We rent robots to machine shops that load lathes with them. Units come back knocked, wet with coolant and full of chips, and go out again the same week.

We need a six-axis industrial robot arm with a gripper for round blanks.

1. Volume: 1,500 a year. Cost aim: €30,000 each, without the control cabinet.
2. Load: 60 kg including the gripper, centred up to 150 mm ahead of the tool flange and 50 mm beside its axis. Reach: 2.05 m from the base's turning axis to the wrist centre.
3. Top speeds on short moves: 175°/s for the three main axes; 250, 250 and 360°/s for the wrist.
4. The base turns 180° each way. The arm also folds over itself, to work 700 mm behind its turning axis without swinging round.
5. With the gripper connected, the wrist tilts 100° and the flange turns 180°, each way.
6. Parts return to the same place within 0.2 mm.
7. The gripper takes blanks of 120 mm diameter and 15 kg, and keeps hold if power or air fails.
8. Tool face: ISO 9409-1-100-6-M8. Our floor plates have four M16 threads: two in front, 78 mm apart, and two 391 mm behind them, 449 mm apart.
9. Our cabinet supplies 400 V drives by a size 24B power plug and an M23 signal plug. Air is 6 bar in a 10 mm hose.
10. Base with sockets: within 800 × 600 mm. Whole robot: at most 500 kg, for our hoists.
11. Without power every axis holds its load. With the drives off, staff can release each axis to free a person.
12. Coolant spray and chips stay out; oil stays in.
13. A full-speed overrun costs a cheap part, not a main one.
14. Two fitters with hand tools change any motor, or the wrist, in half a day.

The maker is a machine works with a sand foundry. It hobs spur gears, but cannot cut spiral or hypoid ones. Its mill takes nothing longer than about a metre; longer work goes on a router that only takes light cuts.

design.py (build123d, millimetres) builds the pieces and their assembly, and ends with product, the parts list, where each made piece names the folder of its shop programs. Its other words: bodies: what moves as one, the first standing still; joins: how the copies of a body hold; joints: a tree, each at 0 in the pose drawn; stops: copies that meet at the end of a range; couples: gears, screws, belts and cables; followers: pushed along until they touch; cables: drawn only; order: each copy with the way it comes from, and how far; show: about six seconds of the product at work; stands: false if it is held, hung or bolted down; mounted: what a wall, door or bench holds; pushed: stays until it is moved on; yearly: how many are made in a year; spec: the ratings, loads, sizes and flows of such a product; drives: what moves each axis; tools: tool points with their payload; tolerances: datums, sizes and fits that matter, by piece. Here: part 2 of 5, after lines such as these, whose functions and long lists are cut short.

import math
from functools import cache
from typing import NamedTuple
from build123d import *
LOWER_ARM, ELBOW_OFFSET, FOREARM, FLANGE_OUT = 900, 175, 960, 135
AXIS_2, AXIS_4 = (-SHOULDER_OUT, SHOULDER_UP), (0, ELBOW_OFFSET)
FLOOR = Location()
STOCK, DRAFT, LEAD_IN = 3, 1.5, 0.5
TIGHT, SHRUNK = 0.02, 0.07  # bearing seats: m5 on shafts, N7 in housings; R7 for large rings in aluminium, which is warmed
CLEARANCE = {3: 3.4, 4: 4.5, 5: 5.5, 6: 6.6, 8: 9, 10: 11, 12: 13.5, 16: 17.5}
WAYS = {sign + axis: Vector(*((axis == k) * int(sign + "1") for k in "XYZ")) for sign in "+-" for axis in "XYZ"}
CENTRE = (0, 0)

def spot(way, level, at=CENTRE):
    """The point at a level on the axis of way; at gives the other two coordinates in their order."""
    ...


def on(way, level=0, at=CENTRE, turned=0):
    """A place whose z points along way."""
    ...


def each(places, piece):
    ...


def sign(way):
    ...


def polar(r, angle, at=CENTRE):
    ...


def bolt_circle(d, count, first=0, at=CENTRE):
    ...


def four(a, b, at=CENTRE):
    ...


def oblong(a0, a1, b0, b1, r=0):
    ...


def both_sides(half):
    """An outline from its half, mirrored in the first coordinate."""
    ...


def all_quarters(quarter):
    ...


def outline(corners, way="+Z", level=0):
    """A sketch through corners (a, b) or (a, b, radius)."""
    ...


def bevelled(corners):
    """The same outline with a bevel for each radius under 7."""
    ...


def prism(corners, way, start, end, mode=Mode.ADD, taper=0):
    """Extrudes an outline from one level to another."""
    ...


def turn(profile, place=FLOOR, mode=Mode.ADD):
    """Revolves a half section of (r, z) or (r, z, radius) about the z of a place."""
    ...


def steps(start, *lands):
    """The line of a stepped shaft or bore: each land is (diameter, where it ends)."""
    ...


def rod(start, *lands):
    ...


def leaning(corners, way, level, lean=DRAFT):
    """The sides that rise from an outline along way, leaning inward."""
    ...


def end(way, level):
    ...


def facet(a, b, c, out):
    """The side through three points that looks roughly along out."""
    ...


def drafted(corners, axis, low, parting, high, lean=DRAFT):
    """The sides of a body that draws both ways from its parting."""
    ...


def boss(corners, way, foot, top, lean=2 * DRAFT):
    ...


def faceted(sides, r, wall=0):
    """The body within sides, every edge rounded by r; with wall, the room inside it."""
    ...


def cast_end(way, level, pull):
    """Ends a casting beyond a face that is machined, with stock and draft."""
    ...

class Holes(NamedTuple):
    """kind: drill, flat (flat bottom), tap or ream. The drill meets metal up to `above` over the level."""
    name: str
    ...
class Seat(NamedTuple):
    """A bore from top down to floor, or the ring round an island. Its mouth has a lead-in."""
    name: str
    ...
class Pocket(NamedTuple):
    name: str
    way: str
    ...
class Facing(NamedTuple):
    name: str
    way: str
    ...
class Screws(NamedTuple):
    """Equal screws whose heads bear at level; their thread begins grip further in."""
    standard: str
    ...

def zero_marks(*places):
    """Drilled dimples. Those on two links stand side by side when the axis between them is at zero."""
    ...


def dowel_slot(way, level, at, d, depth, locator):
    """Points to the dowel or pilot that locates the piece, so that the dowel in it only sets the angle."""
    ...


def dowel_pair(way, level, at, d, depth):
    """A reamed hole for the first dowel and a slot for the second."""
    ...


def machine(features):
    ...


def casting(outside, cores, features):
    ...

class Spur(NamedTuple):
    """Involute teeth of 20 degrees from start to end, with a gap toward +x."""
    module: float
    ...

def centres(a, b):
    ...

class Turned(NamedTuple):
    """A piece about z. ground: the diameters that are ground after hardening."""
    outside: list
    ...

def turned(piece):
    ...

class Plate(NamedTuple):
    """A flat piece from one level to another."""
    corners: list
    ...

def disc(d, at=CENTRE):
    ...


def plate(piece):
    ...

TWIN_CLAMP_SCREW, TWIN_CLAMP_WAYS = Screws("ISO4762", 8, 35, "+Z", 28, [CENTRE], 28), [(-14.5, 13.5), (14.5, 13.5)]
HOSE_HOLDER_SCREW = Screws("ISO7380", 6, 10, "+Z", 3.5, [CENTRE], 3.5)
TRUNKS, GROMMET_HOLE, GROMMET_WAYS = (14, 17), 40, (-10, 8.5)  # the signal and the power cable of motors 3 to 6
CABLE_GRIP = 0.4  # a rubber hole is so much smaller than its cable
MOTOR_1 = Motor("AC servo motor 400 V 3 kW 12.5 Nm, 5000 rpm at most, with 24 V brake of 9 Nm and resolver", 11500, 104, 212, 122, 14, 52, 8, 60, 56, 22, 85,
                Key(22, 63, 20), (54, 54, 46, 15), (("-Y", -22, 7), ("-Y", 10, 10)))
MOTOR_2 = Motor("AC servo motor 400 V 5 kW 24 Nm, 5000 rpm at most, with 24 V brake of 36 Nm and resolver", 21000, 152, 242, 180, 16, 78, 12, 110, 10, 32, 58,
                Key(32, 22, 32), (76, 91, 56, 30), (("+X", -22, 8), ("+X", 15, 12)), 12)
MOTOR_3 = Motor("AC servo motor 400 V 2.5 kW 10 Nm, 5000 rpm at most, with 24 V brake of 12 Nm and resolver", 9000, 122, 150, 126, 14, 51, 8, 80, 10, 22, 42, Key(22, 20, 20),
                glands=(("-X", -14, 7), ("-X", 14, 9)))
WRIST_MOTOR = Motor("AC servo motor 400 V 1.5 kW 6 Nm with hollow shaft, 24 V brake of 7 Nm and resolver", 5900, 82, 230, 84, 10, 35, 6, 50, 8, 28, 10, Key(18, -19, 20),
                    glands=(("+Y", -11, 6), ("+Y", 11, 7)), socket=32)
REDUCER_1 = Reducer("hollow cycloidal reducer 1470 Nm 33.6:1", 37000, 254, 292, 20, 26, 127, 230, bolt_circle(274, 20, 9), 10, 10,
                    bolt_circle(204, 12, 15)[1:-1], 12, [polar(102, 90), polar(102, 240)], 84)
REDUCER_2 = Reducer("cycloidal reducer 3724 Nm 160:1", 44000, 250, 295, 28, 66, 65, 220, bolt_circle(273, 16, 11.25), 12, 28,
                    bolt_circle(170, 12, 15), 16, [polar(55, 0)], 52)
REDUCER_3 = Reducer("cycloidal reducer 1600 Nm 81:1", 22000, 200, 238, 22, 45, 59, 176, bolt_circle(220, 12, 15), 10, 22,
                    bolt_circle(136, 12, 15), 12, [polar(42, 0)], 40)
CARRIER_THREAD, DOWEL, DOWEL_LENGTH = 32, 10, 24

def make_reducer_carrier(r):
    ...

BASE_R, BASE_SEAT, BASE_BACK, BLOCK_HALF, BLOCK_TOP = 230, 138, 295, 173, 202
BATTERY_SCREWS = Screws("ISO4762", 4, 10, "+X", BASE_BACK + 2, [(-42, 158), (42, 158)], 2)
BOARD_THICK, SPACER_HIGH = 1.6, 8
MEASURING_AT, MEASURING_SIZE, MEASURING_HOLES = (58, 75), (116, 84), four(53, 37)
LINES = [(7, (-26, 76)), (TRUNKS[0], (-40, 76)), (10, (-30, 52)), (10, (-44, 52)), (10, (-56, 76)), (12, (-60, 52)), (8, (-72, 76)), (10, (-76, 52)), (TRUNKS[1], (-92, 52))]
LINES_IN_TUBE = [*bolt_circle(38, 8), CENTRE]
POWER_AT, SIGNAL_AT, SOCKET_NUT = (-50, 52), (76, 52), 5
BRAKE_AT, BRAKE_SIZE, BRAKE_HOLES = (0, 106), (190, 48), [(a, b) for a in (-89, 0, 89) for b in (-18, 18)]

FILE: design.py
def make_air_fitting():
    return turned(Turned(steps(-22, (20, 0), (26, 5), (20, 18)), steps(-22, (10, -8), (8, 4), (10, 18))))  # M20 x 1


def make_lock_nut(d):
    with BuildPart() as part:
        with BuildSketch():
            RegularPolygon(d / 2 + 2, 6, major_radius=False)
            Circle(d / 2, mode=Mode.SUBTRACT)
        extrude(amount=SOCKET_NUT)
    return part.part


def make_battery():
    with BuildPart() as part:
        prism(oblong(-48, 48, -8, 8, 4), "+Z", 0, 2)
        prism(oblong(-34, 34, -10, 10, 9), "+Z", 0, 54)
        machine([Holes("screws", "+Z", 2, [(a, 0) for a, _ in BATTERY_SCREWS.at], CLEARANCE[4], 2, "flat")])
    return part.part


def make_button():
    with BuildPart() as part:
        prism(oblong(-6, 6, -6, 6, 1), "+Z", 0, 8)
        turn(rod(8, (8, 18)))
    return part.part


def board(size, holes):
    return plate(Plate(oblong(-size[0] / 2, size[0] / 2, -size[1] / 2, size[1] / 2), "+Z", 0, BOARD_THICK, [Holes("screws", "+Z", BOARD_THICK, holes, 3.2, 2)]))


def make_measurement_board():
    return board(MEASURING_SIZE, MEASURING_HOLES)


def make_brake_board():
    return board(BRAKE_SIZE, BRAKE_HOLES)


# ---------------------------------------------------------------- cable guides
# The trunks cross axes 2 and 3 at their centres, so that they only twist. Each guide stands where the lower arm never comes, reaches round its hub,
# and holds the trunks on its inner side. They pass through the hub's cup into the hollow arm
GUIDE_FACE, GUIDE_SHEET, GUIDE_BEND, GUIDE_HALF, GUIDE_FOOT, GUIDE_HOLES = 282, 6.35, 8, 38, 52, 35


class CableGuide(NamedTuple):
    """A foot on z = 0, a web, and a leg toward +y. The foot points the same way (1) or the other (-1)."""
    place: Location
    foot: int
    clamp: Location

    @property
    def high(self):
        return GUIDE_FACE - self.place.position.Y

    def on_foot(self, distance):
        """The y that lies so far from the web."""
        return distance if self.foot > 0 else -GUIDE_SHEET - distance

    def screws(self, frame=FLOOR):
        return Screws("ISO4762", 8, 20, "+Z", GUIDE_SHEET, [frame * Pos(x, self.on_foot(GUIDE_HOLES)) for x in (-22, 22)], GUIDE_SHEET)

    def leg(self):
        tips = sorted(((*tuple((self.place.inverse() * self.clamp * Pos(20, y)).position)[:2], 10) for y in (-32, 32)), reverse=True)
        knees = [(s * GUIDE_HALF, 24 if s * tips[0][0] > 0 else 46, 20) for s in (1, -1)]
        return [(GUIDE_HALF, GUIDE_BEND), knees[0], *tips, knees[1], (-GUIDE_HALF, GUIDE_BEND)]

    def tapped(self, d, place):
        return Holes("threads", "+Z", 0, [self.place.inverse() * place], d, GUIDE_SHEET + 3, "tap")


def cable_guide(guide, threads):
    inner, outer, toe = GUIDE_BEND, GUIDE_BEND + GUIDE_SHEET, guide.on_foot(GUIDE_FOOT)
    foot = [(guide.on_foot(-GUIDE_SHEET), 0, outer), (toe, 0), (toe, GUIDE_SHEET), (guide.on_foot(0), GUIDE_SHEET, inner)][::guide.foot]
    with BuildPart() as part:
        prism([*foot, (0, guide.high, inner), (inner, guide.high), (inner, guide.high + GUIDE_SHEET), (-GUIDE_SHEET, guide.high + GUIDE_SHEET, outer)], "+X", -GUIDE_HALF, GUIDE_HALF)
        prism(guide.leg(), "+Z", guide.high, guide.high + GUIDE_SHEET)
        machine([guide.screws().through("screws"), *threads])
    return part.part


# ---------------------------------------------------------------- frame and axis 1
BELL_R, BELL_RIM, BELL_TOP, DISC_R = 166, 168, 312, 178
CARRIER_1_TOP = BASE_SEAT + REDUCER_1.output
SEAL_PLATE_THICK = 3.04
CEILING = CARRIER_1_TOP + SEAL_PLATE_THICK
GEARS_1_LOW, GEARS_1_HIGH, GEAR_ROOM_1_TOP = 273, 293, 297
CENTRE_TEETH = Spur(2, 80, GEARS_1_LOW - BASE_SEAT, GEARS_1_HIGH - BASE_SEAT)
IDLER_TEETH, MAIN_PINION_TEETH = Spur(2, 33, 0, 20), Spur(2, 22, 0, 18)
IDLER_AT = (centres(CENTRE_TEETH, IDLER_TEETH), 0)
MOTOR_1_AT, MOTOR_1_FACE = (IDLER_AT[0] + centres(IDLER_TEETH, MAIN_PINION_TEETH), 0), 358
ARM_FACE, PILOT_DEEP = 128, 5  # the lower arm's inner face
MOTOR_2_FACE, CASE_2_FACE = -78, ARM_FACE + PILOT_DEEP - REDUCER_2.output
STOP_PIN_AT, STOP_PIN_D, STOP_PIN_SEAT, STOP_PIN_LOW = (-190, 0), 40, 222, 154
STOP_PIN_TOP, STOP_PIN_GROOVE = 266, 248
MARK_FINGER_R = 164  # a finger on the disc stands beside the lower arm's hub
CLAMP_AT, CLAMP_FACE = (-4, 440), -62
BLANKS = Screws("ISO4026", 8, 8, "+Z", BELL_TOP - 8, [polar(131, a) for a in (-75, 75, -120)])  # they close the clamping holes
BELL_HOLES = BLANKS.through("clamping holes")._replace(d=6.8, depth=16, above=3)
REAR_STOP_TOP, GUIDE_PAD = 391, 169
SHOULDER_GUIDE = CableGuide(on("+Y", GUIDE_PAD, (0, 268), 180), -1, on("-Y", GUIDE_FACE, polar(100, -52, AXIS_2), 128))
BELL_HOLDER_PLACE = Rot(0, 0, 35) * on("+X", BELL_R - 2, (0, 230), 180)
SHOULDER_HOLDER_PLACE = on("+Y", GUIDE_FACE + GUIDE_SHEET, polar(145, -48, AXIS_2), 25)
DISC_HOLES = Holes("accessory holes", "-Y", -32, [polar(167, a, AXIS_2) for a in (38, 90, 180)], 8, 14, "tap", 1)
CARRIER_1_BOLTS = Screws("ISO4762", 12, 50, "-Z", CARRIER_1_TOP - 30, REDUCER_1.carrier_holes, 30 + SEAL_PLATE_THICK)
MOTOR_1_SCREWS = Screws("ISO4762", 8, 25, "+Z", MOTOR_1_FACE + MOTOR_1.flange_thick, MOTOR_1.holes(MOTOR_1_AT), MOTOR_1.flange_thick)
MOTOR_2_SCREWS = Screws("ISO4762", 12, 35, "-Y", MOTOR_2_FACE - MOTOR_2.flange_thick, MOTOR_2.holes(AXIS_2), MOTOR_2.flange_thick)
CASE_2_BOLTS = Screws("ISO4762", 12, 50, "+Y", CASE_2_FACE + REDUCER_2.case_grip, [(AXIS_2[0] + a, AXIS_2[1] + b) for a, b in REDUCER_2.case_holes], REDUCER_2.case_grip)
STOP_PIN_SCREW = Screws("ISO4026", 10, 30, "-X", STOP_PIN_AT[0] - STOP_PIN_D / 2 + 2 - 30, [(0, STOP_PIN_GROOVE)])
SEAL_PLATE_SCREWS, IDLER_ENTRY = Screws("ISO4762", 5, 10, "-Z", CARRIER_1_TOP, four(138, 41), SEAL_PLATE_THICK), 16  # the idler goes in so far beside its place
CLAMP_SCREWS = Screws("ISO4762", 6, 65, "-Y", CLAMP_FACE - 54, [(CLAMP_AT[0] - 24, CLAMP_AT[1] + 12), (CLAMP_AT[0] + 24, CLAMP_AT[1] - 12)], 54)
RING_FACE = -48
DISC_SCREWS = Screws("ISO4762", 5, 8, "-Y", RING_FACE + 3, [polar(146, a, AXIS_2) for a in (40, 180)])  # these and the next close spare threads
TOP_SCREW, POD_SCREWS = Screws("ISO7380", 8, 10, "-Y", DISC_HOLES.level, DISC_HOLES.at[1:2]), Screws("ISO7380", 5, 6, "-Y", -70, [(190, 340), (162, 266)])
# Axis 1 is filled at the pod plug and drained by a hose behind the connector box; axis 2 at the disc plugs and the sump plug. Bell and base plug close dry inspection holes
DISC_PLUGS = Screws("DIN908", 12, 12, "-Y", -59, [polar(126, 88, AXIS_2), polar(126, 0, AXIS_2)])
POD_PLUG = Screws("DIN908", 12, 12, "-Y", -74, [(158, 312)])
BELL_PLUG = Screws("DIN908", 16, 12, "-Y", -BELL_R, [(6, 238)])
DRAIN_PLUG = Screws("DIN908", 10, 8, "-Y", -76, [(-42, 356)])
SUMP_PLUG = Screws("DIN906", 10, 8, "+Y", 56, [(-226, 268)])
FRAME_CUTS = [
    BELL_HOLES, BLANKS.tapped("blanks", 3)._replace(depth=16), DISC_HOLES, SHOULDER_GUIDE.screws(SHOULDER_GUIDE.place).tapped("guide screws", 1)._replace(depth=23),
    HOSE_HOLDER_SCREW.tapped("hose holder screw", 1)._replace(at=[BELL_HOLDER_PLACE], depth=11),
    Seat("cable tube bore", "-Z", BELL_TOP + 3, GEAR_ROOM_1_TOP, CENTRE, 66.1, GEAR_ROOM_1_TOP, lead=1),
    Seat("carrier face", "-Z", CEILING, CEILING - STOCK - 0.5, CENTRE, 309), CARRIER_1_BOLTS.tapped("carrier bolts"),
    *dowel_pair("-Z", CEILING, REDUCER_1.dowels, DOWEL, 11),
    Holes("idler face", "-Z", GEARS_1_HIGH + 0.1, [IDLER_AT], 44, 0, "flat", STOCK + 1), Holes("idler pin", "-Z", GEARS_1_HIGH + 0.1, [IDLER_AT], 16, 28, "ream"),
    Holes("stop pin face", "-Z", STOP_PIN_SEAT, [STOP_PIN_AT], 44, 0, "flat", 10), Holes("stop pin socket", "-Z", STOP_PIN_SEAT, [STOP_PIN_AT], STOP_PIN_D, STOP_PIN_TOP - STOP_PIN_SEAT, "flat"),
    STOP_PIN_SCREW.tapped("stop pin screw", 20)._replace(depth=31), zero_marks(on("+Y", BELL_R, (0, BELL_RIM + 6)), on("-X", AXIS_2[0] - MARK_FINGER_R, (ARM_FACE - 12, AXIS_2[1]))),
    SEAL_PLATE_SCREWS.tapped("seal plate screws"), SUMP_PLUG.through("sump way")._replace(d=8, depth=34, above=1), SUMP_PLUG.tapped("sump plug", 1),
    Pocket("motor 1 face", "+Z", MOTOR_1_FACE, MOTOR_1_FACE + 2 * STOCK, oblong(88, 244, -80, 80, 10)),
    Seat("motor 1 pilot", "+Z", MOTOR_1_FACE - 62, MOTOR_1_FACE, MOTOR_1_AT, MOTOR_1.pilot, MOTOR_1_FACE), MOTOR_1_SCREWS.tapped("motor 1 screws"),
    Seat("reducer 2 face", "+Y", CASE_2_FACE, CASE_2_FACE + STOCK + 1, AXIS_2, 300),
    Seat("reducer 2 pilot", "+Y", CASE_2_FACE - 70, CASE_2_FACE, AXIS_2, REDUCER_2.case, CASE_2_FACE), CASE_2_BOLTS.tapped("reducer 2 bolts"),
    Pocket("motor 2 face", "-Y", MOTOR_2_FACE, MOTOR_2_FACE - STOCK, [(*p, 10) for p in four(106, 106, AXIS_2)]),
    Seat("motor 2 pilot", "-Y", MOTOR_2_FACE + 14, MOTOR_2_FACE, AXIS_2, MOTOR_2.pilot, MOTOR_2_FACE), MOTOR_2_SCREWS.tapped("motor 2 screws"),
    DISC_SCREWS.sunk("plug seat", 11), DISC_SCREWS.tapped(DISC_HOLES.name, 5), POD_SCREWS.tapped(DISC_HOLES.name, 1),
    Pocket("clamp face", "-Y", CLAMP_FACE, CLAMP_FACE - STOCK, [(*p, 10) for p in four(40, 32, CLAMP_AT)]), CLAMP_SCREWS.tapped("clamp screws"),
    *(f for plug, depth in ((DISC_PLUGS, 30), (POD_PLUG, 22), (BELL_PLUG, 15), (DRAIN_PLUG, 16)) for f in (plug.sunk("plug seat", 6, plug.d + 8), plug.tapped("plug")._replace(depth=depth)))]


@cache
def frame_outside():
    shoulder = on("+Y", 0, AXIS_2, 90)
    with BuildPart() as part:  # the small radii of bell and disc are bevels
        turn(bevelled([(0, BELL_RIM - 3), (BELL_R, BELL_RIM, 3), (BELL_R, 180), (BELL_R - 2, 184), (BELL_R - 2, BELL_TOP - 10, 36), (0, BELL_TOP + 4)]), Rot(0, 0, 180))
        turn(bevelled([(0, -58), (141, -58, 4), (144, RING_FACE, 2), (151, RING_FACE, 2), (153, -24, 1.5), (157, -24, 1.5), (158, -32, 1.5), (DISC_R - 1, -32, 7), (DISC_R, 0),
                       (DISC_R - 2, CASE_2_FACE + STOCK, 4), (0, CASE_2_FACE + STOCK)]), shoulder)
        prism(MOTOR_2.flange_outline(2, AXIS_2), "-Y", -50, MOTOR_2_FACE - STOCK, taper=2)
        add(faceted(drafted([(-304, 390), (-276, 272), (-216, 216), (-140, 216), (-28, 300), (-28, 420)], "Y", -44, 0, 56, 4), 18))  # neck and chin
        add(faceted(drafted([(98, 250), (231, 250), (234, MOTOR_1_FACE + 5), (98, MOTOR_1_FACE + 5)], "Y", -70, 0, 70), 8))  # gear pod under motor 1
        add(faceted(drafted([(200, 258), (270, 258), (270, 302), (238, 344), (200, 344)], "Y", -42, 0, 42, 3), 9))  # tail
        add(faceted(drafted([(-130, 662), (2, 660), (30, 520), (-20, 480)], "Y", -22, 0, 12, 3), 8))  # lifting ear
        add(faceted(drafted(oblong(-197, -153, 666, 684), "Y", -20, 0, CASE_2_FACE - 2), 3))  # calibration pad
        add(faceted(boss(four(6.5, 11, polar(MARK_FINGER_R - 5, 180, AXIS_2)), "+Y", CASE_2_FACE - 10, ARM_FACE - 6, DRAFT), 2))
        add(faceted(drafted(four(36, 28, CLAMP_AT), "Y", CLAMP_FACE - STOCK, 0, 12), 4))
        for corners in (oblong(38, 70, 280, REAR_STOP_TOP - 8), oblong(18, 86, REAR_STOP_TOP - 24, REAR_STOP_TOP)):  # rear stop
            add(faceted(drafted(corners, "Y", -12, 0, ARM_FACE - 4), 3))
        add(faceted(boss([(-212, 232), (-192, 305), (-178, 305), (-90, 278), (-90, 250)], "+Y", 20, ARM_FACE - 4, DRAFT), 3))  # front stop
        turn([(0, -20), (37, -20), (38, 0), (35, 79, 5), (0, 79)], on("-Y", 0, DRAIN_PLUG.at[0]))
        for plug, foot in ((DISC_PLUGS, 20), (POD_PLUG, 14), (BELL_PLUG, 14)):
            for place in plug.places():
                turn([(0, -foot), (17, -foot), (15, STOCK, 1.5), (0, STOCK)], place)
        add(faceted(boss(oblong(-16, 28, 190, 222), "-Y", -150, -171), 3))  # calibration pad
        prism(oblong(-7, 19, 200, 216, 4), "+Y", -171, -167, Mode.SUBTRACT, taper=8)
        add(faceted(boss(oblong(-46, 46, 187, 267), "+Y", 148, GUIDE_PAD), 3))  # carries the cable guide
        for way in ("-Y", "+Y"):
            prism([(-54, 646, 6), (-10, 646, 6), (4, 574, 4)], way, 0, sign(way) * 24, Mode.SUBTRACT, taper=-3)
    return part.part

@cache
def frame_cores():
    top = GEAR_ROOM_1_TOP
    with BuildPart() as part:
        turn(bevelled([(0, BELL_RIM - 46), (156, BELL_RIM - 40), (156, CEILING - STOCK, 3), (86, CEILING - STOCK), (86, top, 3), (30, top), (30, BELL_TOP - 2), (34, BELL_TOP - 1), (34, 392), (0, 394)]))
        prism(four(9, 8, (DRAIN_PLUG.at[0][0] - 3, DRAIN_PLUG.at[0][1])), "-Y", -26, DRAIN_PLUG.level + 13)
        for first in (32, 212):  # pockets over the seal plate
            revolve(Rot(0, 0, first) * outline([(116, 255), (146, 255), (145, 285), (139, 292), (120, 295), (117, 293)], "+Y"), Axis.Z, 116)
        for s in (-1, 1):  # their ends follow the pod's walls
            prism([(104, s * 68), (133, s * 68, 3), (118, s * 83)], "+Z", 256, 287)
        prism([(-284, 404), (-260, 284, 10), (-236, 264, 10), (-220, 264, 6), (-212, 281, 6), (-116, 281, 6), (-112, 310, 6), (-47, 310, 6), (-47, 430)], "+Y", -32, 24)  # neck and chin
        prism([(170, 274), (257, 274, 6), (257, 298, 6), (231, 332, 6), (170, 332)], "+Y", -24, 24)  # tail
        prism(oblong(70, 90, -28, 28), "+Z", 255, top)
        prism([(x, y, r) for y, x, r in both_sides([(20, 133, 10), (20, 108, 6), (58, 108, 8), (58, 221, 8)])], "+Z", 278, 334)  # gear pod
        turn(rod(255, (76, GEARS_1_HIGH - STOCK - 0.5)), on("+Z", 0, (IDLER_AT[0] - IDLER_ENTRY, 0), 180))
        turn([(0, GEARS_1_LOW - 1), (38, GEARS_1_LOW - 1), (38, top + 1, 3), (21, top + 1), (19, GEARS_1_HIGH - STOCK), (0, GEARS_1_HIGH - STOCK)], on("+Z", 0, IDLER_AT, 180))
        for s in (-1, 1):
            prism(oblong(70, IDLER_AT[0] - 2, s * 22, s * 37.5), "+Z", GEARS_1_LOW, top)
        turn([(0, CEILING + 3.5), (27, CEILING + 3.5, 2), (27, MOTOR_1_FACE + 40), (0, MOTOR_1_FACE + 42)], on("+Z", 0, MOTOR_1_AT))
        turn(bevelled([(0, -115), (50, -115), (52, MOTOR_2_FACE - STOCK), (52, -46, 4), (134, -44, 6), (138, -15, 4), (157, -12, 6), (157, 27, 6), (122, 32, 4),
                       (122, CASE_2_FACE + STOCK), (120, 110), (0, 110)]), on("+Y", 0, AXIS_2))
    return part.part


def make_frame():
    return casting(frame_outside(), frame_cores(), FRAME_CUTS)


SEAL_PLATE = Plate(disc(306), "+Z", CARRIER_1_TOP, SEAL_PLATE_THICK, [
    Holes("centre gear", "+Z", CEILING, [CENTRE], 170, 4, "flat"), CARRIER_1_BOLTS.through("bolts"), Holes("dowels", "+Z", CEILING, REDUCER_1.dowels, DOWEL + 1, 4),
    SEAL_PLATE_SCREWS.through("rim screws")])
IDLER = Turned(steps(0, (IDLER_TEETH.tip, 20)), steps(0, (27.97, 20)), IDLER_TEETH, ground=(27.97,))
IDLER_PIN = Turned(steps(-3.1, (34, -0.1), (20, 20.1), (16.04, 45)), ground=(20, 16.04))
MAIN_SET_SCREW = Screws("ISO4026", 5, 6, "-X", -MOTOR_1.shaft / 2 - 6, [(0, 23)])
MAIN_PINION = Turned(steps(0, (MAIN_PINION_TEETH.tip, MAIN_PINION_TEETH.end), (36, 28)), steps(0, (22.02, 28)), MAIN_PINION_TEETH, MOTOR_1.key,
                     [MAIN_SET_SCREW.tapped("set screw", 1)._replace(depth=9)], (22.02,))  # on motors 1 and 3
STOP_PIN = Turned(steps(STOP_PIN_LOW, (STOP_PIN_D - 0.04, STOP_PIN_GROOVE - 5.5), (STOP_PIN_D - 4, STOP_PIN_GROOVE + 5.5), (STOP_PIN_D - 0.04, STOP_PIN_TOP)))
CABLE_TUBE_FOOT, TUBE_GROOVE, CABLE_TUBE_LENGTH, CABLE_TUBE_BORE = BASE_SEAT - REDUCER_1.below, 190, 199, 56
CABLE_TUBE_SCREWS = Screws("ISO4762", 5, 16, "-Z", -6, bolt_circle(100, 3), 6)
CABLE_TUBE = Turned(steps(-6, (114, 0), (80, 3.4), (83.8, 5.4), (66, TUBE_GROOVE), (62, TUBE_GROOVE + 3.4), (66, CABLE_TUBE_LENGTH)), steps(-6, (CABLE_TUBE_BORE, CABLE_TUBE_LENGTH)),
                    features=[CABLE_TUBE_SCREWS.through("screws")])


def make_seal_plate():
    return plate(SEAL_PLATE)


def make_idler():
    return turned(IDLER)


def make_idler_pin():
    return turned(IDLER_PIN)


def make_main_pinion():
    return turned(MAIN_PINION)


def make_stop_pin():
    return turned(STOP_PIN)


def make_cable_tube():
    return turned(CABLE_TUBE)


def make_tube_gland():
    """Closes the top of the cable tube. It is slit to each hole when the lines are laid in."""
    r = CABLE_TUBE_BORE / 2
    with BuildPart() as part:
        turn([(0, -16), (r + 0.1, -16), (r + 0.4, 0), (r + 4.5, 0), (r + 4, 6, 2), (0, 6)])
        machine(Holes("line", "+Z", 6, [at], d - CABLE_GRIP, 22, "flat") for (d, _), at in zip(LINES, LINES_IN_TUBE))
    return part.part


def make_carrier_1():
    with BuildPart() as part:
        add(make_reducer_carrier(REDUCER_1))
        machine([Holes("cable tube", "-Z", -REDUCER_1.below, CABLE_TUBE_SCREWS.at, 5, 13, "flat")])
    return part.part


SHOULDER_GUIDE_THREADS = [SHOULDER_GUIDE.tapped(TWIN_CLAMP_SCREW.d, SHOULDER_GUIDE.clamp), SHOULDER_GUIDE.tapped(HOSE_HOLDER_SCREW.d, SHOULDER_HOLDER_PLACE)]


def make_shoulder_cable_guide():
    return cable_guide(SHOULDER_GUIDE, SHOULDER_GUIDE_THREADS)


def make_harness_clamp():
    with BuildPart() as part:
        prism(oblong(-32, 32, -22, 22, 5), "+Z", 0, CLAMP_SCREWS.grip)
        prism(oblong(-18, 18, 6, 48, 8), "+Y", -22, 22, Mode.SUBTRACT)
        machine([Holes("screws", "+Z", CLAMP_SCREWS.grip, [(a - CLAMP_AT[0], b - CLAMP_AT[1]) for a, b in CLAMP_SCREWS.at], CLEARANCE[6], CLAMP_SCREWS.grip)])
    return part.part


# ---------------------------------------------------------------- lower arm: z from axis 2 to axis 3
class Damper(NamedTuple):
    """A rubber block that strikes along x."""
    corners: list
    high: float
    lug: list
    lug_high: float


ARM_PARTING, ARM_BACK, ARM_WALL, HUB_FLOOR = 186, 248, 7, 158
HUBS = [(0, 158, REDUCER_2), (LOWER_ARM, 127, REDUCER_3)]  # place, radius
ARM_SIDE = [(-139, 20), (153, 20), (122, 890), (-94, 890)]
ARM_PADS = [[(-130, 100), (146, 100), (140, 258), (-122, 258)], [(-100, 738), (126, 722), (121, 860), (-93, 860)]]  # the thicker wall under the dampers
WINDOWS, WINDOW_HALF = [(4, 456), (14, 658)], (29, 46)
# Each damper is glued over a cast lug, and meets its stop with a flat face 1.5 degrees past the range. Those of axis 2 bear 6 MPa under the stretched arm.
SHOULDER_DAMPERS = [on("-Y", ARM_FACE, at, strikes) for at, strikes in (((-52, 222), 193), ((66, 230), 1.5))]
ELBOW_DAMPER_PLACE = on("-Y", ARM_FACE, (82, 768), 32)
SHOULDER_DAMPER = Damper([(36, -32, 6), (36, 32, 6), (-18, 32, 16), (-35, 0, 16), (-18, -32, 16)], 42, oblong(-16, 10, -23, 23, 9), 38)
ELBOW_DAMPER = Damper(both_sides([(31.5, -30, 12), (21.5, 29, 5)]), 18.5, oblong(-8, 8, -23, 22, 6), 16)
ARM_PLUG = Screws("DIN908", 16, 12, "-Y", ARM_FACE + 2, [(-112, 716)])
CARRIER_2_BOLTS = Screws("ISO4762", 16, 50, "+Y", HUB_FLOOR, REDUCER_2.carrier_holes, HUB_FLOOR - ARM_FACE - PILOT_DEEP)
CARRIER_3_BOLTS = CARRIER_2_BOLTS._replace(d=12, length=45, at=[(a, LOWER_ARM + b) for a, b in REDUCER_3.carrier_holes])
HUB_HOLE, HUB_WALL = 48, 15
HUB_HOLES = [on(way, z + sign(way) * (r - 2 - HUB_WALL), (0, 194)) for way, (z, r, _) in zip(("+Z", "-Z"), HUBS)]  # from each cup into the beam
ARM_CLAMP_PLACE = on("-Y", ARM_BACK - ARM_WALL, WINDOWS[0], -90)
ARM_HOLDER_PLACES = [on("+Y", ARM_BACK, (0, LOWER_ARM / 2 + s * 110), 90) for s in (-1, 1)]
ARM_DOWELS = [(r.dowels[0][0], z) for z, _, r in HUBS]
ARM_RECESSES = Holes("recesses for the clamping screws", "-Y", ARM_FACE + PILOT_DEEP, CARRIER_2_BOLTS.at[1::3] + CARRIER_3_BOLTS.at[1::3], CLEARANCE[16], 6, above=PILOT_DEEP + 2)
ARM_CUTS = [
    ARM_RECESSES, TWIN_CLAMP_SCREW.tapped("twin clamp screw", 1)._replace(at=[ARM_CLAMP_PLACE]), HOSE_HOLDER_SCREW.tapped("hose holder screws", 1)._replace(at=ARM_HOLDER_PLACES, depth=ARM_WALL + 3),
    *(Seat("carrier pilot", "-Y", ARM_FACE + PILOT_DEEP, ARM_FACE - 2, (0, z), r.carrier, ARM_FACE - 2) for z, _, r in HUBS),
    Seat("bolt seats", "+Y", HUB_FLOOR, HUB_FLOOR + STOCK + 1, CENTRE, 200, None, 140), *(Seat("spot face", "+Y", HUB_FLOOR, HUB_FLOOR + STOCK + 1, at, 24) for at in CARRIER_3_BOLTS.at),
    CARRIER_2_BOLTS.through("carrier bolts"), CARRIER_3_BOLTS.through("carrier bolts"),
    *(dowel_slot("-Y", ARM_FACE + PILOT_DEEP, (x, z), DOWEL, DOWEL_LENGTH / 2 + 2, (0, z)) for x, z in ARM_DOWELS),
    Holes("accessory hole", "+Z", 0, [Pos(-104, 137.3, 180) * Rot(0, 0, -34) * on("-Y")], 8, 14, "tap", 2),
    zero_marks(*(on("-X", 1.7 - r, (ARM_FACE + 8, z)) for z, r, _ in HUBS)), Holes("rivet hole", "-Y", ARM_FACE + 1, [(-24, 298)], 6, 2, above=1),
    Seat("plug seat", "-Y", ARM_PLUG.level, ARM_FACE - 1, ARM_PLUG.at[0], 24), ARM_PLUG.tapped("calibration hole")]


def arm_beam(wall=0):
    bevel = lambda angle: [None, angle, None, angle]
    return faceted(drafted(ARM_SIDE, "Y", ARM_FACE + 1, ARM_PARTING, ARM_BACK, 3) + leaning(ARM_SIDE, "-Y", ARM_PARTING - 16, bevel(56))
                   + leaning(ARM_SIDE, "+Y", ARM_PARTING + 20, bevel(50)), 20, wall)


def damper_lug(damper):
    with BuildPart() as part:
        prism(damper.lug, "+Z", 0, damper.lug_high, taper=DRAFT)
        fillet(part.edges().group_by(Axis.Z)[-1], 2)
    return part.part


@cache
def lower_arm_outside():
    with BuildPart() as part:
        add(arm_beam())
        for pad, bevel in zip(ARM_PADS, (40, 52)):
            add(faceted(boss(pad, "-Y", ARM_PARTING - 8, ARM_FACE) + leaning(pad, "-Y", ARM_PARTING - 25, [None, None, None, 56]) + leaning(pad, "-Y", ARM_PARTING - bevel, [None, 56, None, None]), 2))
        for z, r, _ in HUBS:
            turn([(0, ARM_FACE - 2), (r - 2, ARM_FACE - 2, 6), (r, ARM_PARTING), (r - 3, ARM_BACK + 4, 6), (0, ARM_BACK + 4)], on("+Y", 0, (0, z), 90))
        turn([(0, ARM_FACE), (20, ARM_FACE, 2), (23, ARM_PARTING), (22, ARM_PARTING + 12, 6), (0, ARM_PARTING + 12)], on("+Y", 0, ARM_PLUG.at[0]))
        add([*each(SHOULDER_DAMPERS, damper_lug(SHOULDER_DAMPER)), ELBOW_DAMPER_PLACE * damper_lug(ELBOW_DAMPER)])
    return part.part


def window(grow=0, at=CENTRE):
    return [(*p, 22 + grow) for p in four(WINDOW_HALF[0] + grow, WINDOW_HALF[1] + grow, at)]


@cache
def lower_arm_cores():
    with BuildPart() as part:
        add(arm_beam(ARM_WALL))
        for z, r, _ in HUBS:
            turn(rod(ARM_FACE, (2 * r - 6, ARM_BACK)), on("+Y", 0, (0, z), 90), Mode.SUBTRACT)
        turn([(0, ARM_FACE), (17, ARM_FACE), (14, ARM_FACE + 26, 5), (0, ARM_FACE + 26)], on("+Y", 0, ARM_PLUG.at[0]), Mode.SUBTRACT)
        for at in WINDOWS:
            prism(window(0, at), "+Y", ARM_FACE + 20, ARM_FACE)
            prism(window(0, at), "+Y", ARM_FACE, ARM_FACE - 40, taper=3)
        for z, r, _ in HUBS:
            turn([(0, HUB_FLOOR + STOCK), (r - 13, HUB_FLOOR + STOCK, 12), (r - 10.5, ARM_BACK + 3), (r - 12.5, ARM_BACK + 40), (0, ARM_BACK + 40)], on("+Y", 0, (0, z), 90))
        for place in HUB_HOLES:  # a flat land on each side takes the grommet
            extrude(place * outline(four(32, 34)), HUB_WALL, mode=Mode.SUBTRACT)
            turn(rod(0, (HUB_HOLE, HUB_WALL)), place)
    return part.part


def make_lower_arm():
    return casting(lower_arm_outside(), lower_arm_cores(), ARM_CUTS)


def window_plug_hollow():
    with BuildPart() as part:
        prism(window(-3), "+Z", 2, -6, taper=3)
    return part.part


def make_window_plug():
    with BuildPart() as part:
        prism(window(2), "+Z", 0, 2)
        prism(window(0.2), "+Z", 0, -9, taper=1)
        add(window_plug_hollow(), mode=Mode.SUBTRACT)
    return part.part


def damper_block(damper):
    with BuildPart() as part:
        prism(damper.corners, "+Z", 0, damper.high, taper=DRAFT)
        fillet(part.edges().group_by(Axis.Z)[-1], 1.5)
        add(damper_lug(damper), mode=Mode.SUBTRACT)
    return part.part


def make_damper():
    return damper_block(SHOULDER_DAMPER)


def make_elbow_damper():
    return damper_block(ELBOW_DAMPER)


def make_hub_grommet():
    r = HUB_HOLE / 2
    with BuildPart() as part:
        turn([(r - 5, -5, 4), (r + 5, -5, 2), (r + 5, 0), (r + 0.3, 0), (r + 0.3, HUB_WALL), (r + 5, HUB_WALL), (r + 5, HUB_WALL + 5, 2), (r - 5, HUB_WALL + 5, 4)])
    return part.part


# ---------------------------------------------------------------- elbow: origin on axis 3, the forearm toward -x
COVER_REAR, SEAM, SPLIT, NOSE_END = 257, -40, -133, -303
ELBOW_HALF, GEARBOX_WALL, GEARBOX_FLOOR, COVER_WALL = 104, -58, -164, 6
DRUM_R, DRUM_FACE, MOTOR_3_FACE, CASE_3_FACE = 125, -13, -16, ARM_FACE + PILOT_DEEP - REDUCER_3.output

INPUT_3_TEETH = Spur(2, 42, -66, -48)
WHEEL_4_TEETH, COUNTER_TEETH = Spur(2, 72, -160, -136, -0.3), Spur(2, 12, -161, -135, 0.3)
FIRST_4_TEETH, PINION_4_TEETH = Spur(0.8, 141, -73, -61, -0.3), Spur(0.8, 16, -74, -60, 0.3)
WHEEL_5_TEETH, PINION_5_TEETH = Spur(0.8, 104, -101, -87, -0.3), Spur(0.8, 14, -102, -86, 0.3)
WHEEL_6_TEETH, PINION_6_TEETH = Spur(0.8, 94, -85, -75), Spur(0.8, 20, -86, -74)
MOTOR_3_WAY, COUNTER_WAY, MOTOR_4_WAY, MOTOR_5_WAY = -12, 75, 162.5, 161
MOTOR_3_AT = polar(centres(INPUT_3_TEETH, MAIN_PINION_TEETH), MOTOR_3_WAY)
COUNTER_AT = polar(centres(WHEEL_4_TEETH, COUNTER_TEETH), COUNTER_WAY, AXIS_4)
WRIST_MOTORS_AT = [polar(centres(FIRST_4_TEETH, PINION_4_TEETH), MOTOR_4_WAY, COUNTER_AT),
                   polar(centres(WHEEL_5_TEETH, PINION_5_TEETH), MOTOR_5_WAY, AXIS_4), polar(centres(WHEEL_6_TEETH, PINION_6_TEETH), 0, AXIS_4)]
GEAR_ROOM = both_sides([(40, 95, 20), (85, 135, 20), (85, 317, 26)])
WHEEL_4_ROOM = both_sides([(40, 95, 20), (78, 129, 20), (78, 312, 26)])  # narrower, for a wall to the screw pockets
FRONT_BEARING, TUBE_END, TUBE_SHIM = -285, -162, 1
REAR_BEARING = TUBE_END - TUBE_SHIM - 20
COUNTER_FRONT, COUNTER_REAR = -192, -57  # the front inner ring has room between wheel 4 and its rollers
LUG_FACE, LUG_R = -116, 12  # a lug in the gear room carries the far end of pinion 5
SLIDING = 0.01  # the seat of an outer ring that floats

NOSE_SCREWS = Screws("ISO4762", 8, 45, "-X", SPLIT - 28, both_sides([(93, 282), (93, 152), (38, 83)]), 28)
NOSE_DOWELS = [(-94, 235), (94, 215)]
CASE_3_BOLTS = Screws("ISO4762", 10, 45, "+Y", CASE_3_FACE + REDUCER_3.case_grip, REDUCER_3.case_holes, REDUCER_3.case_grip)
MOTOR_3_SCREWS = Screws("ISO4762", 8, 25, "-Y", MOTOR_3_FACE - MOTOR_3.flange_thick, MOTOR_3.holes(MOTOR_3_AT), MOTOR_3.flange_thick)
WRIST_MOTOR_SCREWS = Screws("ISO4762", 6, 20, "+X", SEAM + WRIST_MOTOR.flange_thick, [p for at in WRIST_MOTORS_AT for p in WRIST_MOTOR.holes(at)], WRIST_MOTOR.flange_thick)
GEARBOX_PLUGS = Screws("DIN908", 12, 12, "-Y", 3 - ELBOW_HALF, [(-69, 279), (-69, 190)])
COVER_SCREW_LINES = [(-93, 285, 25), (-95, 164, 25), (-103, 68, 42), (-123, -95, 42), (93, 285, 25)]  # y and z at the seam, lean outward
COVER_SCREWS = Screws("ISO4762", 6, 25, "+Z", 12, [Pos(SEAM, y, z) * Rot(0, 0, math.copysign(lean, y)) * on("+X", turned=0 if y > 0 else 180) for y, z, lean in COVER_SCREW_LINES], 12)
SIDE_WINDOW, SIDE_PLATE_THICK = (193, 100, 222), 1.9  # rear, low and high edge
# A saddle round the drum fills the cover's notch. The notch's edge presses into a cellular rubber strip on it, and the side plate lies on its end
SADDLE_FACE, SADDLE_SIDE, NOTCH_GAP, NOTCH_SIDE, NOTCH_DRAFT, SEAL_THICK, SEAL_WIDE, SEAL_DENT = 129, -3.5, 8, -16, 1.2, 12, 18, 1
SADDLE_FOOT = [(-45, -137), (SADDLE_FACE, -119)]
SADDLE = [([*SADDLE_FOOT, (SADDLE_FACE, -30), (-45, -100)], 7), ([(114, -117), (SADDLE_FACE - 0.5, -117), (SADDLE_FACE - 0.5, 50), (70, 50), (70, -70)], 32),
          ([(-58, 90), (100, 42), (SADDLE_FACE, 42), (SADDLE_FACE, 94), (22, 130), (-58, 130)], ELBOW_HALF)]
SIDE_PLATE_SCREWS = Screws("ISO7380", 4, 10, "+Y", ELBOW_HALF + SIDE_PLATE_THICK, [(-26, 229), (80, 229), (198, 228), (200, 160), (200, 93), (152, 93)], SIDE_PLATE_THICK)
SADDLE_SCREWS = SIDE_PLATE_SCREWS._replace(at=[(-48, 150), (108, 84)])
INLET_AT, INLET_FACE, INLET_END, GLAND_PLATE_THICK = (-52, -36), -82, -132, 4.76
INLET_SCREWS = Screws("ISO4762", 5, 65, "-X", INLET_END - GLAND_PLATE_THICK, four(22, 29, INLET_AT), INLET_FACE - INLET_END + GLAND_PLATE_THICK)
INLET_GLANDS = [(INLET_AT[0], INLET_AT[1] + z) for z in GROMMET_WAYS]
INLET_BOX_SCREW = Screws("ISO4762", 6, 8, "-Y", INLET_AT[0] - 31, [(-118, -56)])
AXIS_3_PLUGS = Screws("DIN906", 10, 8, "+Z", 0, [on("-X", SPLIT, (15, 45)), on("-Z", 0.6 - DRUM_R, (0, 15))])  # with the forearm level: to fill up to, and to drain
ELBOW_BRACKET_PLACE = Pos(-211, 12, 288) * Rot(0, -12, 0)
ELBOW_BRACKET_SCREWS = Screws("ISO7380", 6, 20, "-X", -7.94, [(-22, 0), (22, 0)], 7.94)
NOSE_CLAMP_PLACE = Pos(-161, 78, 98) * Rot(-135, 0, 0) * Rot(0, 0, 90)
ELBOW_GUIDE = CableGuide(on("+Y", ELBOW_HALF, (-190, 212), -90), 1, on("-Y", GUIDE_FACE, polar(92, 134), -46))
GUIDE_HOLDER_PLACE = on("+Y", GUIDE_FACE + GUIDE_SHEET, (-156, 196), 30)
ELBOW_GUIDE_THREADS = [ELBOW_GUIDE.tapped(TWIN_CLAMP_SCREW.d, ELBOW_GUIDE.clamp), ELBOW_GUIDE.tapped(HOSE_HOLDER_SCREW.d, GUIDE_HOLDER_PLACE)]
BUMPER_SCREW = Screws("ISO4762", 6, 16, "-Z", 68, [(-258, 0)], 8)  # the bumper shields the nose; the damper on the lower arm ends axis 3
BUMPER_FACE = BUMPER_SCREW.level + BUMPER_SCREW.grip


def gearbox_skin():
    """The outside of the gear case, which nose and arm housing share."""
    side = [(-222, 70), (-10, 70), (-10, 332), (-180, 322), (-222, 280)]
    bevels = [s for y in (-1, 1) for s in (facet((0, y * ELBOW_HALF, 124), (0, y * 50, 70), (9, y * 50, 70), "-Z")
                                           + facet((-183, y * ELBOW_HALF, 0), (-222, y * 76, 0), (-222, y * 76, 9), "-X")
                                           + facet((SEAM, y * ELBOW_HALF, 310), (SEAM, y * 84, 328), (-180, y * 84, 320), "+Z"))]
    return faceted(drafted(side, "Y", -ELBOW_HALF, 0, ELBOW_HALF) + bevels, 9)


TROUGH_SIDE = facet((0, -ELBOW_HALF, 148), (0, -140, -130), (9, -140, -130), "-Y")


def trough(wall=0):
    return faceted(drafted([(-104, 150), (-84, -108), (-50, -134), (20, -134), (20, 150)], "Y", -200, 0, 20) + TROUGH_SIDE
                   + facet((-76, -ELBOW_HALF, 148), (-48, -140, -130), (-102, -82, 120), "-X"), 6, wall)


@cache
def arm_housing_outside():
    with BuildPart() as part:
        add(gearbox_skin())
        add(trough())
        cast_end("+X", SEAM, "Y")
        add(faceted(drafted(oblong(-126, -80, 64, 85), "Y", -88, 0, 12), 5))
        add(faceted(drafted(oblong(-100, -70, INLET_AT[1] - 40, INLET_AT[1] + 40), "Y", -86, 0, 10), 4))
        turn([(0, DRUM_FACE), (DRUM_R - 0.5, DRUM_FACE, 3), (DRUM_R, 0), (DRUM_R - 2, CASE_3_FACE + STOCK), (0, CASE_3_FACE + STOCK)], on("+Y", turned=-90))
        add(faceted(drafted([(a + MOTOR_3_AT[0], b + MOTOR_3_AT[1]) for a, b in all_quarters([(65, 54), (54, 65)])], "Y", MOTOR_3_FACE - STOCK, 0, 11), 3))
        for corners, top in SADDLE:
            add(faceted(drafted(corners, "Y", SADDLE_SIDE, 0, top, NOTCH_DRAFT), 2))
        add(faceted(drafted([(-145, -107), (-87, -65.5), (-87, 97), (-145, 159)], "Y", -8, 0, ARM_FACE - 4, 1.2), 3))  # the ends of this wall stop axis 3
        cast_end("-X", SPLIT, "Y")
    return part.part


def core_print(corners, way, level, pull="Y", length=35):
    """Carries a core out of an end face, with draft on its own end."""
    add(faceted(leaning(corners, way, level, 0) + [(spot(way, level), -WAYS[way])]
                + [(spot(way, level + sign(way) * length), (WAYS[way] + WAYS[s] * 0.05).normalized()) for s in ("-" + pull, "+" + pull)], 0))


GEAR_ROOM_PRINT = [(0, 93), (41, 94.5), (85.5, 134), (85.5, 304), (73, 317.5), (0, 319.5), (-73, 317.5), (-85.5, 304), (-85.5, 134), (-41, 94.5)]


@cache
def arm_housing_cores():
    with BuildPart() as part:
        add(trough(17) & Solid.make_box(200, 200, 226, Plane((-120, -216, -140))))  # the dry cable way ends 9 under the oil room
        for y, z, _ in COVER_SCREW_LINES[2:4]:  # screw bosses
            prism(oblong(y - 8, y + 26, z - 10, z + 10, 6), "+X", SEAM + 1, SEAM - 60, Mode.SUBTRACT)
        for at in INLET_SCREWS.at:
            turn(rod(INLET_FACE - 10, (14, INLET_FACE + 20)), on("+X", 0, at), Mode.SUBTRACT)
        prism(GEAR_ROOM, "+X", GEARBOX_WALL, SPLIT - 10)
        y, z = WRIST_MOTORS_AT[1]
        prism([(-90, z - LUG_R - 8), (y + LUG_R, z - LUG_R + 1, LUG_R), (y + LUG_R, z + LUG_R - 1, LUG_R), (-90, z + LUG_R + 8)], "+X", LUG_FACE, SPLIT - 10, Mode.SUBTRACT)
        core_print(GEAR_ROOM_PRINT, "-X", SPLIT - 1)
        turn([(0, 4), (88, 4, 8), (90, 25), (97, 25, 3), (97, CASE_3_FACE + STOCK), (95, 115), (0, 115)], on("+Y"))
        turn([(0, -50), (35, -50), (37, MOTOR_3_FACE - STOCK), (37, 4), (30, 6), (30, 30), (0, 30)], on("+Y", 0, MOTOR_3_AT))
    return part.part


KNOCK_OUTS = Holes("clamping holes", "+X", SEAM, NOSE_DOWELS, 6.6, SEAM - SPLIT - 12, above=7)  # the dowel holes go through
HOUSING_CUTS = [
    KNOCK_OUTS, WRIST_MOTOR_SCREWS.tapped("wrist motor screws"), MOTOR_3_SCREWS.tapped("motor 3 screws"),
    Facing("gear case face", "-X", SPLIT), NOSE_SCREWS.tapped("nose screws", 1), *dowel_pair("-X", SPLIT, NOSE_DOWELS, 8, 12),
    Seat("countershaft bearing", "-X", COUNTER_REAR + 11, GEARBOX_WALL, COUNTER_AT, 35 - TIGHT, GEARBOX_WALL), Holes("relief", "-X", COUNTER_REAR + 11, [COUNTER_AT], 29, 1, "flat"),
    Pocket("inlet face", "-X", INLET_FACE, -104, [(*p, 10) for p in four(35, 43, INLET_AT)]), INLET_SCREWS.tapped("inlet screws"),
    Holes("cable way", "-X", INLET_FACE, [INLET_AT], 40, 30, "flat"),
    Pocket("cover and motor face", "+X", SEAM, SEAM + 7, [(-160, -155, 10), (-15, -155, 10), (-15, -120, 10), (-32, -103), (-32, 103), (-15, 120, 10), (-15, 131), (125, 131, 10), (125, 350, 10), (-160, 350, 10)]),
    *(Seat("wrist motor pilot", "+X", GEARBOX_WALL - 1, SEAM, at, WRIST_MOTOR.pilot, SEAM) for at in WRIST_MOTORS_AT),
    Seat("pinion 5 bearing", "+X", LUG_FACE - 11, LUG_FACE + 2, WRIST_MOTORS_AT[1], 13 - 1.5 * TIGHT, LUG_FACE), Holes("oil hole of the lug", "-X", SPLIT, WRIST_MOTORS_AT[1:2], 6.6, LUG_FACE - SPLIT + 2),
    Holes("room for wheel 6", "-X", GEARBOX_WALL, [AXIS_4], 35, 0, "flat", STOCK), Seat("end bearing", "-X", GEARBOX_WALL + 10, GEARBOX_WALL, AXIS_4, 30 + SLIDING, GEARBOX_WALL),
    Seat("room for reducer 3", "+Y", CASE_3_FACE, ARM_FACE, CENTRE, REDUCER_3.flange + 4), SADDLE_SCREWS.tapped("side plate screws"),
    Seat("reducer 3 pilot", "+Y", CASE_3_FACE - 47, CASE_3_FACE, CENTRE, REDUCER_3.case, CASE_3_FACE), CASE_3_BOLTS.tapped("reducer 3 bolts"),
    Pocket("motor 3 face", "-Y", MOTOR_3_FACE, MOTOR_3_FACE - STOCK - 2, [(*p, 10) for p in four(68, 68, MOTOR_3_AT)]),
    Seat("motor 3 pilot", "-Y", MOTOR_3_FACE + 12, MOTOR_3_FACE, MOTOR_3_AT, MOTOR_3.pilot, MOTOR_3_FACE),
    GEARBOX_PLUGS.sunk("plug seats", 4, 23), GEARBOX_PLUGS.tapped("oil plugs")._replace(depth=20), COVER_SCREWS.tapped("cover screws", 4),
    AXIS_3_PLUGS.through("oil ways")._replace(d=8, depth=60, above=1), AXIS_3_PLUGS.tapped("axis 3 plugs", 1), zero_marks(on("-X", SPLIT, (ARM_FACE - 9, 0)))]


def make_arm_housing():
    return casting(arm_housing_outside(), arm_housing_cores(), HOUSING_CUTS)


@cache
def nose_outside():
    with BuildPart() as part:
        add(gearbox_skin())
        cast_end("+X", SPLIT, "Y")
        for x, wide, high in ((NOSE_END - 8, 85, 86.5), (-196, 85.5, 103)):
            with BuildSketch(Plane(on("+X", x, AXIS_4, 90))):
                Ellipse(high, wide)
        loft()
        cast_end("-X", NOSE_END, "Y")
        ridge = [(-50, 94), (50, 94), (73, 118), (73, 150), (-73, 150), (-73, 118)]
        add(faceted(leaning(ridge, "-X", -225, [4, 6, 6, 0, 6, 6]) + end("-X", NOSE_END + 2) + end("+X", -190), 6))
        step = leaning(both_sides([(48, 78), (94, 126), (94, 248), (60, 283)]), "-X", -196, [13, 13, 13, None, 13, 13, 13, None])
        add(faceted(step + drafted([(-237, 87), (-186, 75), (-186, 286), (-237, 274)], "Y", -ELBOW_HALF, 0, ELBOW_HALF), 7))
        add(faceted(drafted([(-212, 262), (-221, 302), (-185, 304), (-185, 262)], "Y", -28, 0, 52), 3))  # seat of the elbow bracket
        add(faceted(drafted(oblong(-278, -238, BUMPER_FACE - 2, 100), "Y", -20, 0, 20), 3))
        for y, z in NOSE_SCREWS.at:  # screw pockets
            way, head, floor = "+Y" if y > 0 else "-Y", NOSE_SCREWS.level - 1.5, y - math.copysign(8.5, y)
            if z > ELBOW_OFFSET / 2:
                add(faceted(leaning([(head, z - 11), (head, z + 11), (-250, z + 20), (-250, z - 20)], way, floor, [-2, -14, 0, -14])
                            + end(way, sign(way) * 130) + [(spot(way, floor), -WAYS[way])], 5), mode=Mode.SUBTRACT)
    return part.part


@cache
def nose_cores():
    with BuildPart() as part:
        prism(WHEEL_4_ROOM, "+X", GEARBOX_FLOOR, SPLIT + 10)
        core_print(GEAR_ROOM_PRINT, "+X", SPLIT + 1)
        turn([(0, NOSE_END - 44), (66, NOSE_END - 40), (66, -253), (73, -247, 5), (73, -200, 10), (51, -192), (51, -160), (0, -160)], on("+X", 0, AXIS_4, 90))
    return part.part

NOSE_CUTS = [
    Facing("gear case face", "+X", SPLIT), Seat("rear tube bearing", "+X", REAR_BEARING, GEARBOX_FLOOR, AXIS_4, 110 - SHRUNK, GEARBOX_FLOOR),
    Seat("countershaft bearing", "+X", COUNTER_FRONT, GEARBOX_FLOOR, COUNTER_AT, 40 - TIGHT, GEARBOX_FLOOR), Holes("relief", "+X", COUNTER_FRONT, [COUNTER_AT], 34, 1, "flat"),
    Holes("dowels", "+X", SPLIT, NOSE_DOWELS, 8, 12, "ream"), Holes("nose screws", "+X", SPLIT, NOSE_SCREWS.at, CLEARANCE[8], NOSE_SCREWS.grip + 4),
    Facing("nose end", "-X", NOSE_END), Seat("tube seal", "-X", NOSE_END + 12, NOSE_END, AXIS_4, 150, NOSE_END),
    Seat("front tube bearing", "-X", FRONT_BEARING + 25, NOSE_END + 12, AXIS_4, 140 - SHRUNK, NOSE_END + 12), NOSE_SCREWS.sunk("screw seats", 110),
    Holes("bumper seat", "-Z", BUMPER_FACE, BUMPER_SCREW.at, 38, 0, "flat", 4), BUMPER_SCREW.tapped("bumper screw"), TWIN_CLAMP_SCREW.tapped("twin clamp screw", 1)._replace(at=[NOSE_CLAMP_PLACE]),
    ELBOW_GUIDE.screws(ELBOW_GUIDE.place).tapped("guide screws", 1),
    Holes("bracket screws", "+Z", 0, [ELBOW_BRACKET_PLACE * on("-X", 0, at) for at in ELBOW_BRACKET_SCREWS.at], 6, 14, "tap"), zero_marks(on("+Y", 85, (NOSE_END + 6, ELBOW_OFFSET)))]
BRACKET_SEAT = Pocket("bracket seat", "+Z", -9, 24, oblong(-22, 0, -60, 60, 10))  # measured from ELBOW_BRACKET_PLACE


def make_nose():
    with BuildPart() as part:
        add(casting(nose_outside(), nose_cores(), NOSE_CUTS))
        add(ELBOW_BRACKET_PLACE * BRACKET_SEAT.tools()[0], mode=Mode.SUBTRACT)
    return part.part


def cover_lobes(wall=0):
    """The upper lobe over the wrist motors, the lower over motor 3, and the nub under it."""
    upper = [(-90, 329), (197, 338), (COVER_REAR, 192), (COVER_REAR, 88), (218, 54), (-90, 54)]
    lower = [(-90, -142), (156, -116), (204, 8), (200, 64), (-90, 152)]
    bevels = [s for way in ("-Y", "+Y") for s in leaning(upper, way, sign(way) * 82, [43, 43, 43, 43, None, None])]
    bulge = (facet((0, -176, 87), (0, -196, -64), (9, -196, -64), "-Y") + facet((SEAM, -ELBOW_HALF, 148), (SEAM, -140, -130), (-2, -176, 87), "-X")
             + facet((SEAM, -ELBOW_HALF, 138), (212, -ELBOW_HALF, 64), (-2, -176, 92), "+Z") + leaning(lower, "-Y", -150, [28, 32, 32, None, None]))
    return [faceted(drafted(upper, "Y", -ELBOW_HALF, 0, ELBOW_HALF) + bevels, 24, wall), faceted(drafted(lower, "Y", -250, 0, 24) + bulge, 20, wall),
            faceted(drafted([(76, -100), (84, -156), (112, -156), (124, -95)], "Y", -46, 0, NOTCH_SIDE if wall else 16, 3), 12, wall)]


def cover_blend(wall=0):
    """Fills the crease between the lobes; with wall, the hollow behind it, which opens into them."""
    front, rear, foot = (-22, -ELBOW_HALF, 143), (160, -ELBOW_HALF, 91), (150, -122, 73)
    return faceted(facet(front, rear, foot, "-Y") + facet(front, (-32, -ELBOW_HALF, 134), (-12, -122, 121), "-X") + facet(rear, foot, (190, -ELBOW_HALF, 68), "+X")
                   + end("+X", 184) + end("-X", -32) + end("+Y", 8 + 3 * wall - ELBOW_HALF) + end("-Y", -135) + facet((SEAM, 0, 110), (200, 0, 40), (200, 9, 40), "-Z"), 4, wall)


def scoop(place, lean, wall=0):
    """The hollow that lets a driver reach a cover screw."""
    out = Vector(math.cos(math.radians(lean)), 0, math.sin(math.radians(lean)))
    flanks = [(Vector(0, s * 9, 0), (Vector(0, s, 0) - out * 0.07).normalized()) for s in (-1, 1)]
    sides = flanks + end("-X", -7) + end("+X", 90) + end("-Z", -2 if wall else -8) + end("+Z", 150)
    hollow = faceted([(p + n * wall, n) for p, n in sides], 6 + wall)
    return place * (hollow if wall else hollow.split(Plane.XY))


@cache
def elbow_cover_outside():
    with BuildPart() as part:
        add([*cover_lobes(), cover_blend()])
        add([scoop(place, line[2]) for place, line in zip(COVER_SCREWS.places(), COVER_SCREW_LINES)], mode=Mode.SUBTRACT)
        cast_end("-X", SEAM, "Y")
    return part.part


@cache
def elbow_cover_cores():
    with BuildPart() as part:
        add([*cover_lobes(COVER_WALL), cover_blend(COVER_WALL), faceted(drafted(oblong(110, 190, 40, 76), "Y", -86, 0, 12), 6)])
        add([scoop(place, line[2], 4) for place, line in zip(COVER_SCREWS.places(), COVER_SCREW_LINES)], mode=Mode.SUBTRACT)
        for y, z, lean in COVER_SCREW_LINES:  # screw lands
            prism([(*p, 4) for p in four(17 if lean > 30 else 14, 12, (y + math.copysign(8, y), z))], "+X", SEAM - 2, SEAM + 16, Mode.SUBTRACT)
        rear, low, high = SIDE_WINDOW  # lets the cover pass motor 6 sideways
        prism(oblong(-100, rear + 15, low - 15, high + 15, 12), "-Y", ELBOW_HALF, ELBOW_HALF - 8, Mode.SUBTRACT, taper=3)
        prism(bevelled([(-80, low - 50), (SADDLE_FACE + 5, low - 50), (SADDLE_FACE + 5, low), (rear, low, 6), (rear, high, 6), (-80, high)]), "+Y", ELBOW_HALF - 14, ELBOW_HALF + 26, taper=1.2)
        split(bisect_by=Plane.YZ.offset(SEAM - 10))
        core_print([(0, 325), (-150, 321), (-150, -146), (0, -150), (132, -146), (132, 322)], "-X", SEAM - 2)
        for far in (NOTCH_SIDE, 125):
            prism(oblong(-70, SADDLE_FACE + NOTCH_GAP, -165, 130), "+Y", 0, far, taper=NOTCH_DRAFT)
    return part.part


COVER_BLANKS = BLANKS._replace(way="+X", level=COVER_REAR - 1.5, at=four(50, 25, (0, 140)))  # they close the clamping holes
COVER_CUTS = [COVER_BLANKS.tapped("blanks", 1), Facing("rim", "-X", SEAM), Pocket("room for motor 5", "-X", SEAM + 24, SEAM, oblong(-89, -60, 138, 190, 10)),
              COVER_SCREWS.through("screws")._replace(depth=17), SIDE_PLATE_SCREWS.tapped("side plate screws")._replace(depth=12)]
SIDE_PLATE = Plate([(-55, 120), (70, 120, 120), (107, 56), (128, 56, 6), (152, 86, 8), (207, 86, 8), (207, 236, 12), (-55, 236, 6)], "+Y", ELBOW_HALF, SIDE_PLATE_THICK,
                   [SIDE_PLATE_SCREWS.through("screws"), SADDLE_SCREWS.through("screws")])


def make_side_plate():
    return plate(SIDE_PLATE)


def make_cover_seal():
    (x0, z0), (x1, z1) = SADDLE_FOOT
    edge = NOTCH_SIDE - SEAL_DENT
    run = [(edge, z1), (30, z1, 24), (30, 48), (84, 48, 20), (ELBOW_HALF, 64), (ELBOW_HALF, 88), (78, 66, 6), (12, 66, 12), (12, z1 + SEAL_WIDE, 6), (edge, z1 + SEAL_WIDE)]
    with BuildPart() as part:  # drawn as it sits: the cover squeezes it by a third
        prism([(SEAM + 5, z0 + 1), (x1 + 2, z1), (x1 + 2, z1 + SEAL_THICK), (SEAM + 5, z0 + 1 + SEAL_THICK)], "-Y", SADDLE_SIDE, edge)
        turn(rod(DRUM_FACE, (2 * DRUM_R, 0)), on("+Y"), Mode.SUBTRACT)
        extrude(Pos(SADDLE_FACE, 0) * Rot(0, 0, NOTCH_DRAFT) * outline(run, "+X"), NOTCH_GAP + SEAL_DENT, WAYS["+X"])
    return part.part


def make_elbow_cover():
    return casting(elbow_cover_outside(), elbow_cover_cores(), COVER_CUTS)


INLET_CUTS = [Facing("foot", "+X", INLET_FACE), Facing("gland face", "-X", INLET_END), Holes("cable way", "-X", INLET_END, [INLET_AT], 40, 51, "flat"),
              Holes("room for the grommet", "-X", INLET_END, [INLET_AT], 46, 5, "flat"),
              Holes("screws", "-X", INLET_END, INLET_SCREWS.at, CLEARANCE[5], 51), Holes("accessory holes", "-Y", INLET_AT[0] - 31, [(-118, -16), *INLET_BOX_SCREW.at], 6, 10, "tap", 1)]
GLAND_PLATE = Plate([(*p, 7) for p in four(30, 37, INLET_AT)], "-X", INLET_END, GLAND_PLATE_THICK, [INLET_SCREWS.through("screws"), Holes("grommet", "-X", INLET_SCREWS.level, [INLET_AT], GROMMET_HOLE, 6)])
ELBOW_BRACKET = Plate(oblong(-38, 38, -8, 74, 4), "-X", 0, ELBOW_BRACKET_SCREWS.grip, [ELBOW_BRACKET_SCREWS.through("screws")])
ELBOW_PAD = Plate(oblong(-36, 36, 7, 70, 3), "-X", ELBOW_BRACKET.end, 12)


@cache
def inlet_box_outside():
    with BuildPart() as part:
        add(faceted(drafted(oblong(INLET_END - 5, INLET_FACE + 5, INLET_AT[1] - 38, INLET_AT[1] + 38), "Y", INLET_AT[0] - 31, INLET_AT[0], INLET_AT[0] + 31), 4))
    return part.part


def make_inlet_box():
    return casting(inlet_box_outside(), None, INLET_CUTS)


def make_gland_plate():
    return plate(GLAND_PLATE)


def make_grommet():
    with BuildPart() as part:
        r = GROMMET_HOLE / 2
        turn([(0, -GLAND_PLATE_THICK - 4), (r, -GLAND_PLATE_THICK - 4), (r + 2.5, -GLAND_PLATE_THICK), (r + 0.3, -GLAND_PLATE_THICK), (r + 0.3, 0), (r + 3, 0), (r + 2, 10, 2), (0, 10)])
        machine(Holes("cable", "+Z", 10, [(x, 0)], d - CABLE_GRIP, 20, "flat") for x, d in zip(GROMMET_WAYS, TRUNKS))
    return part.part


def make_elbow_cable_guide():
    return cable_guide(ELBOW_GUIDE, ELBOW_GUIDE_THREADS)


def make_elbow_bracket():
    return plate(ELBOW_BRACKET)
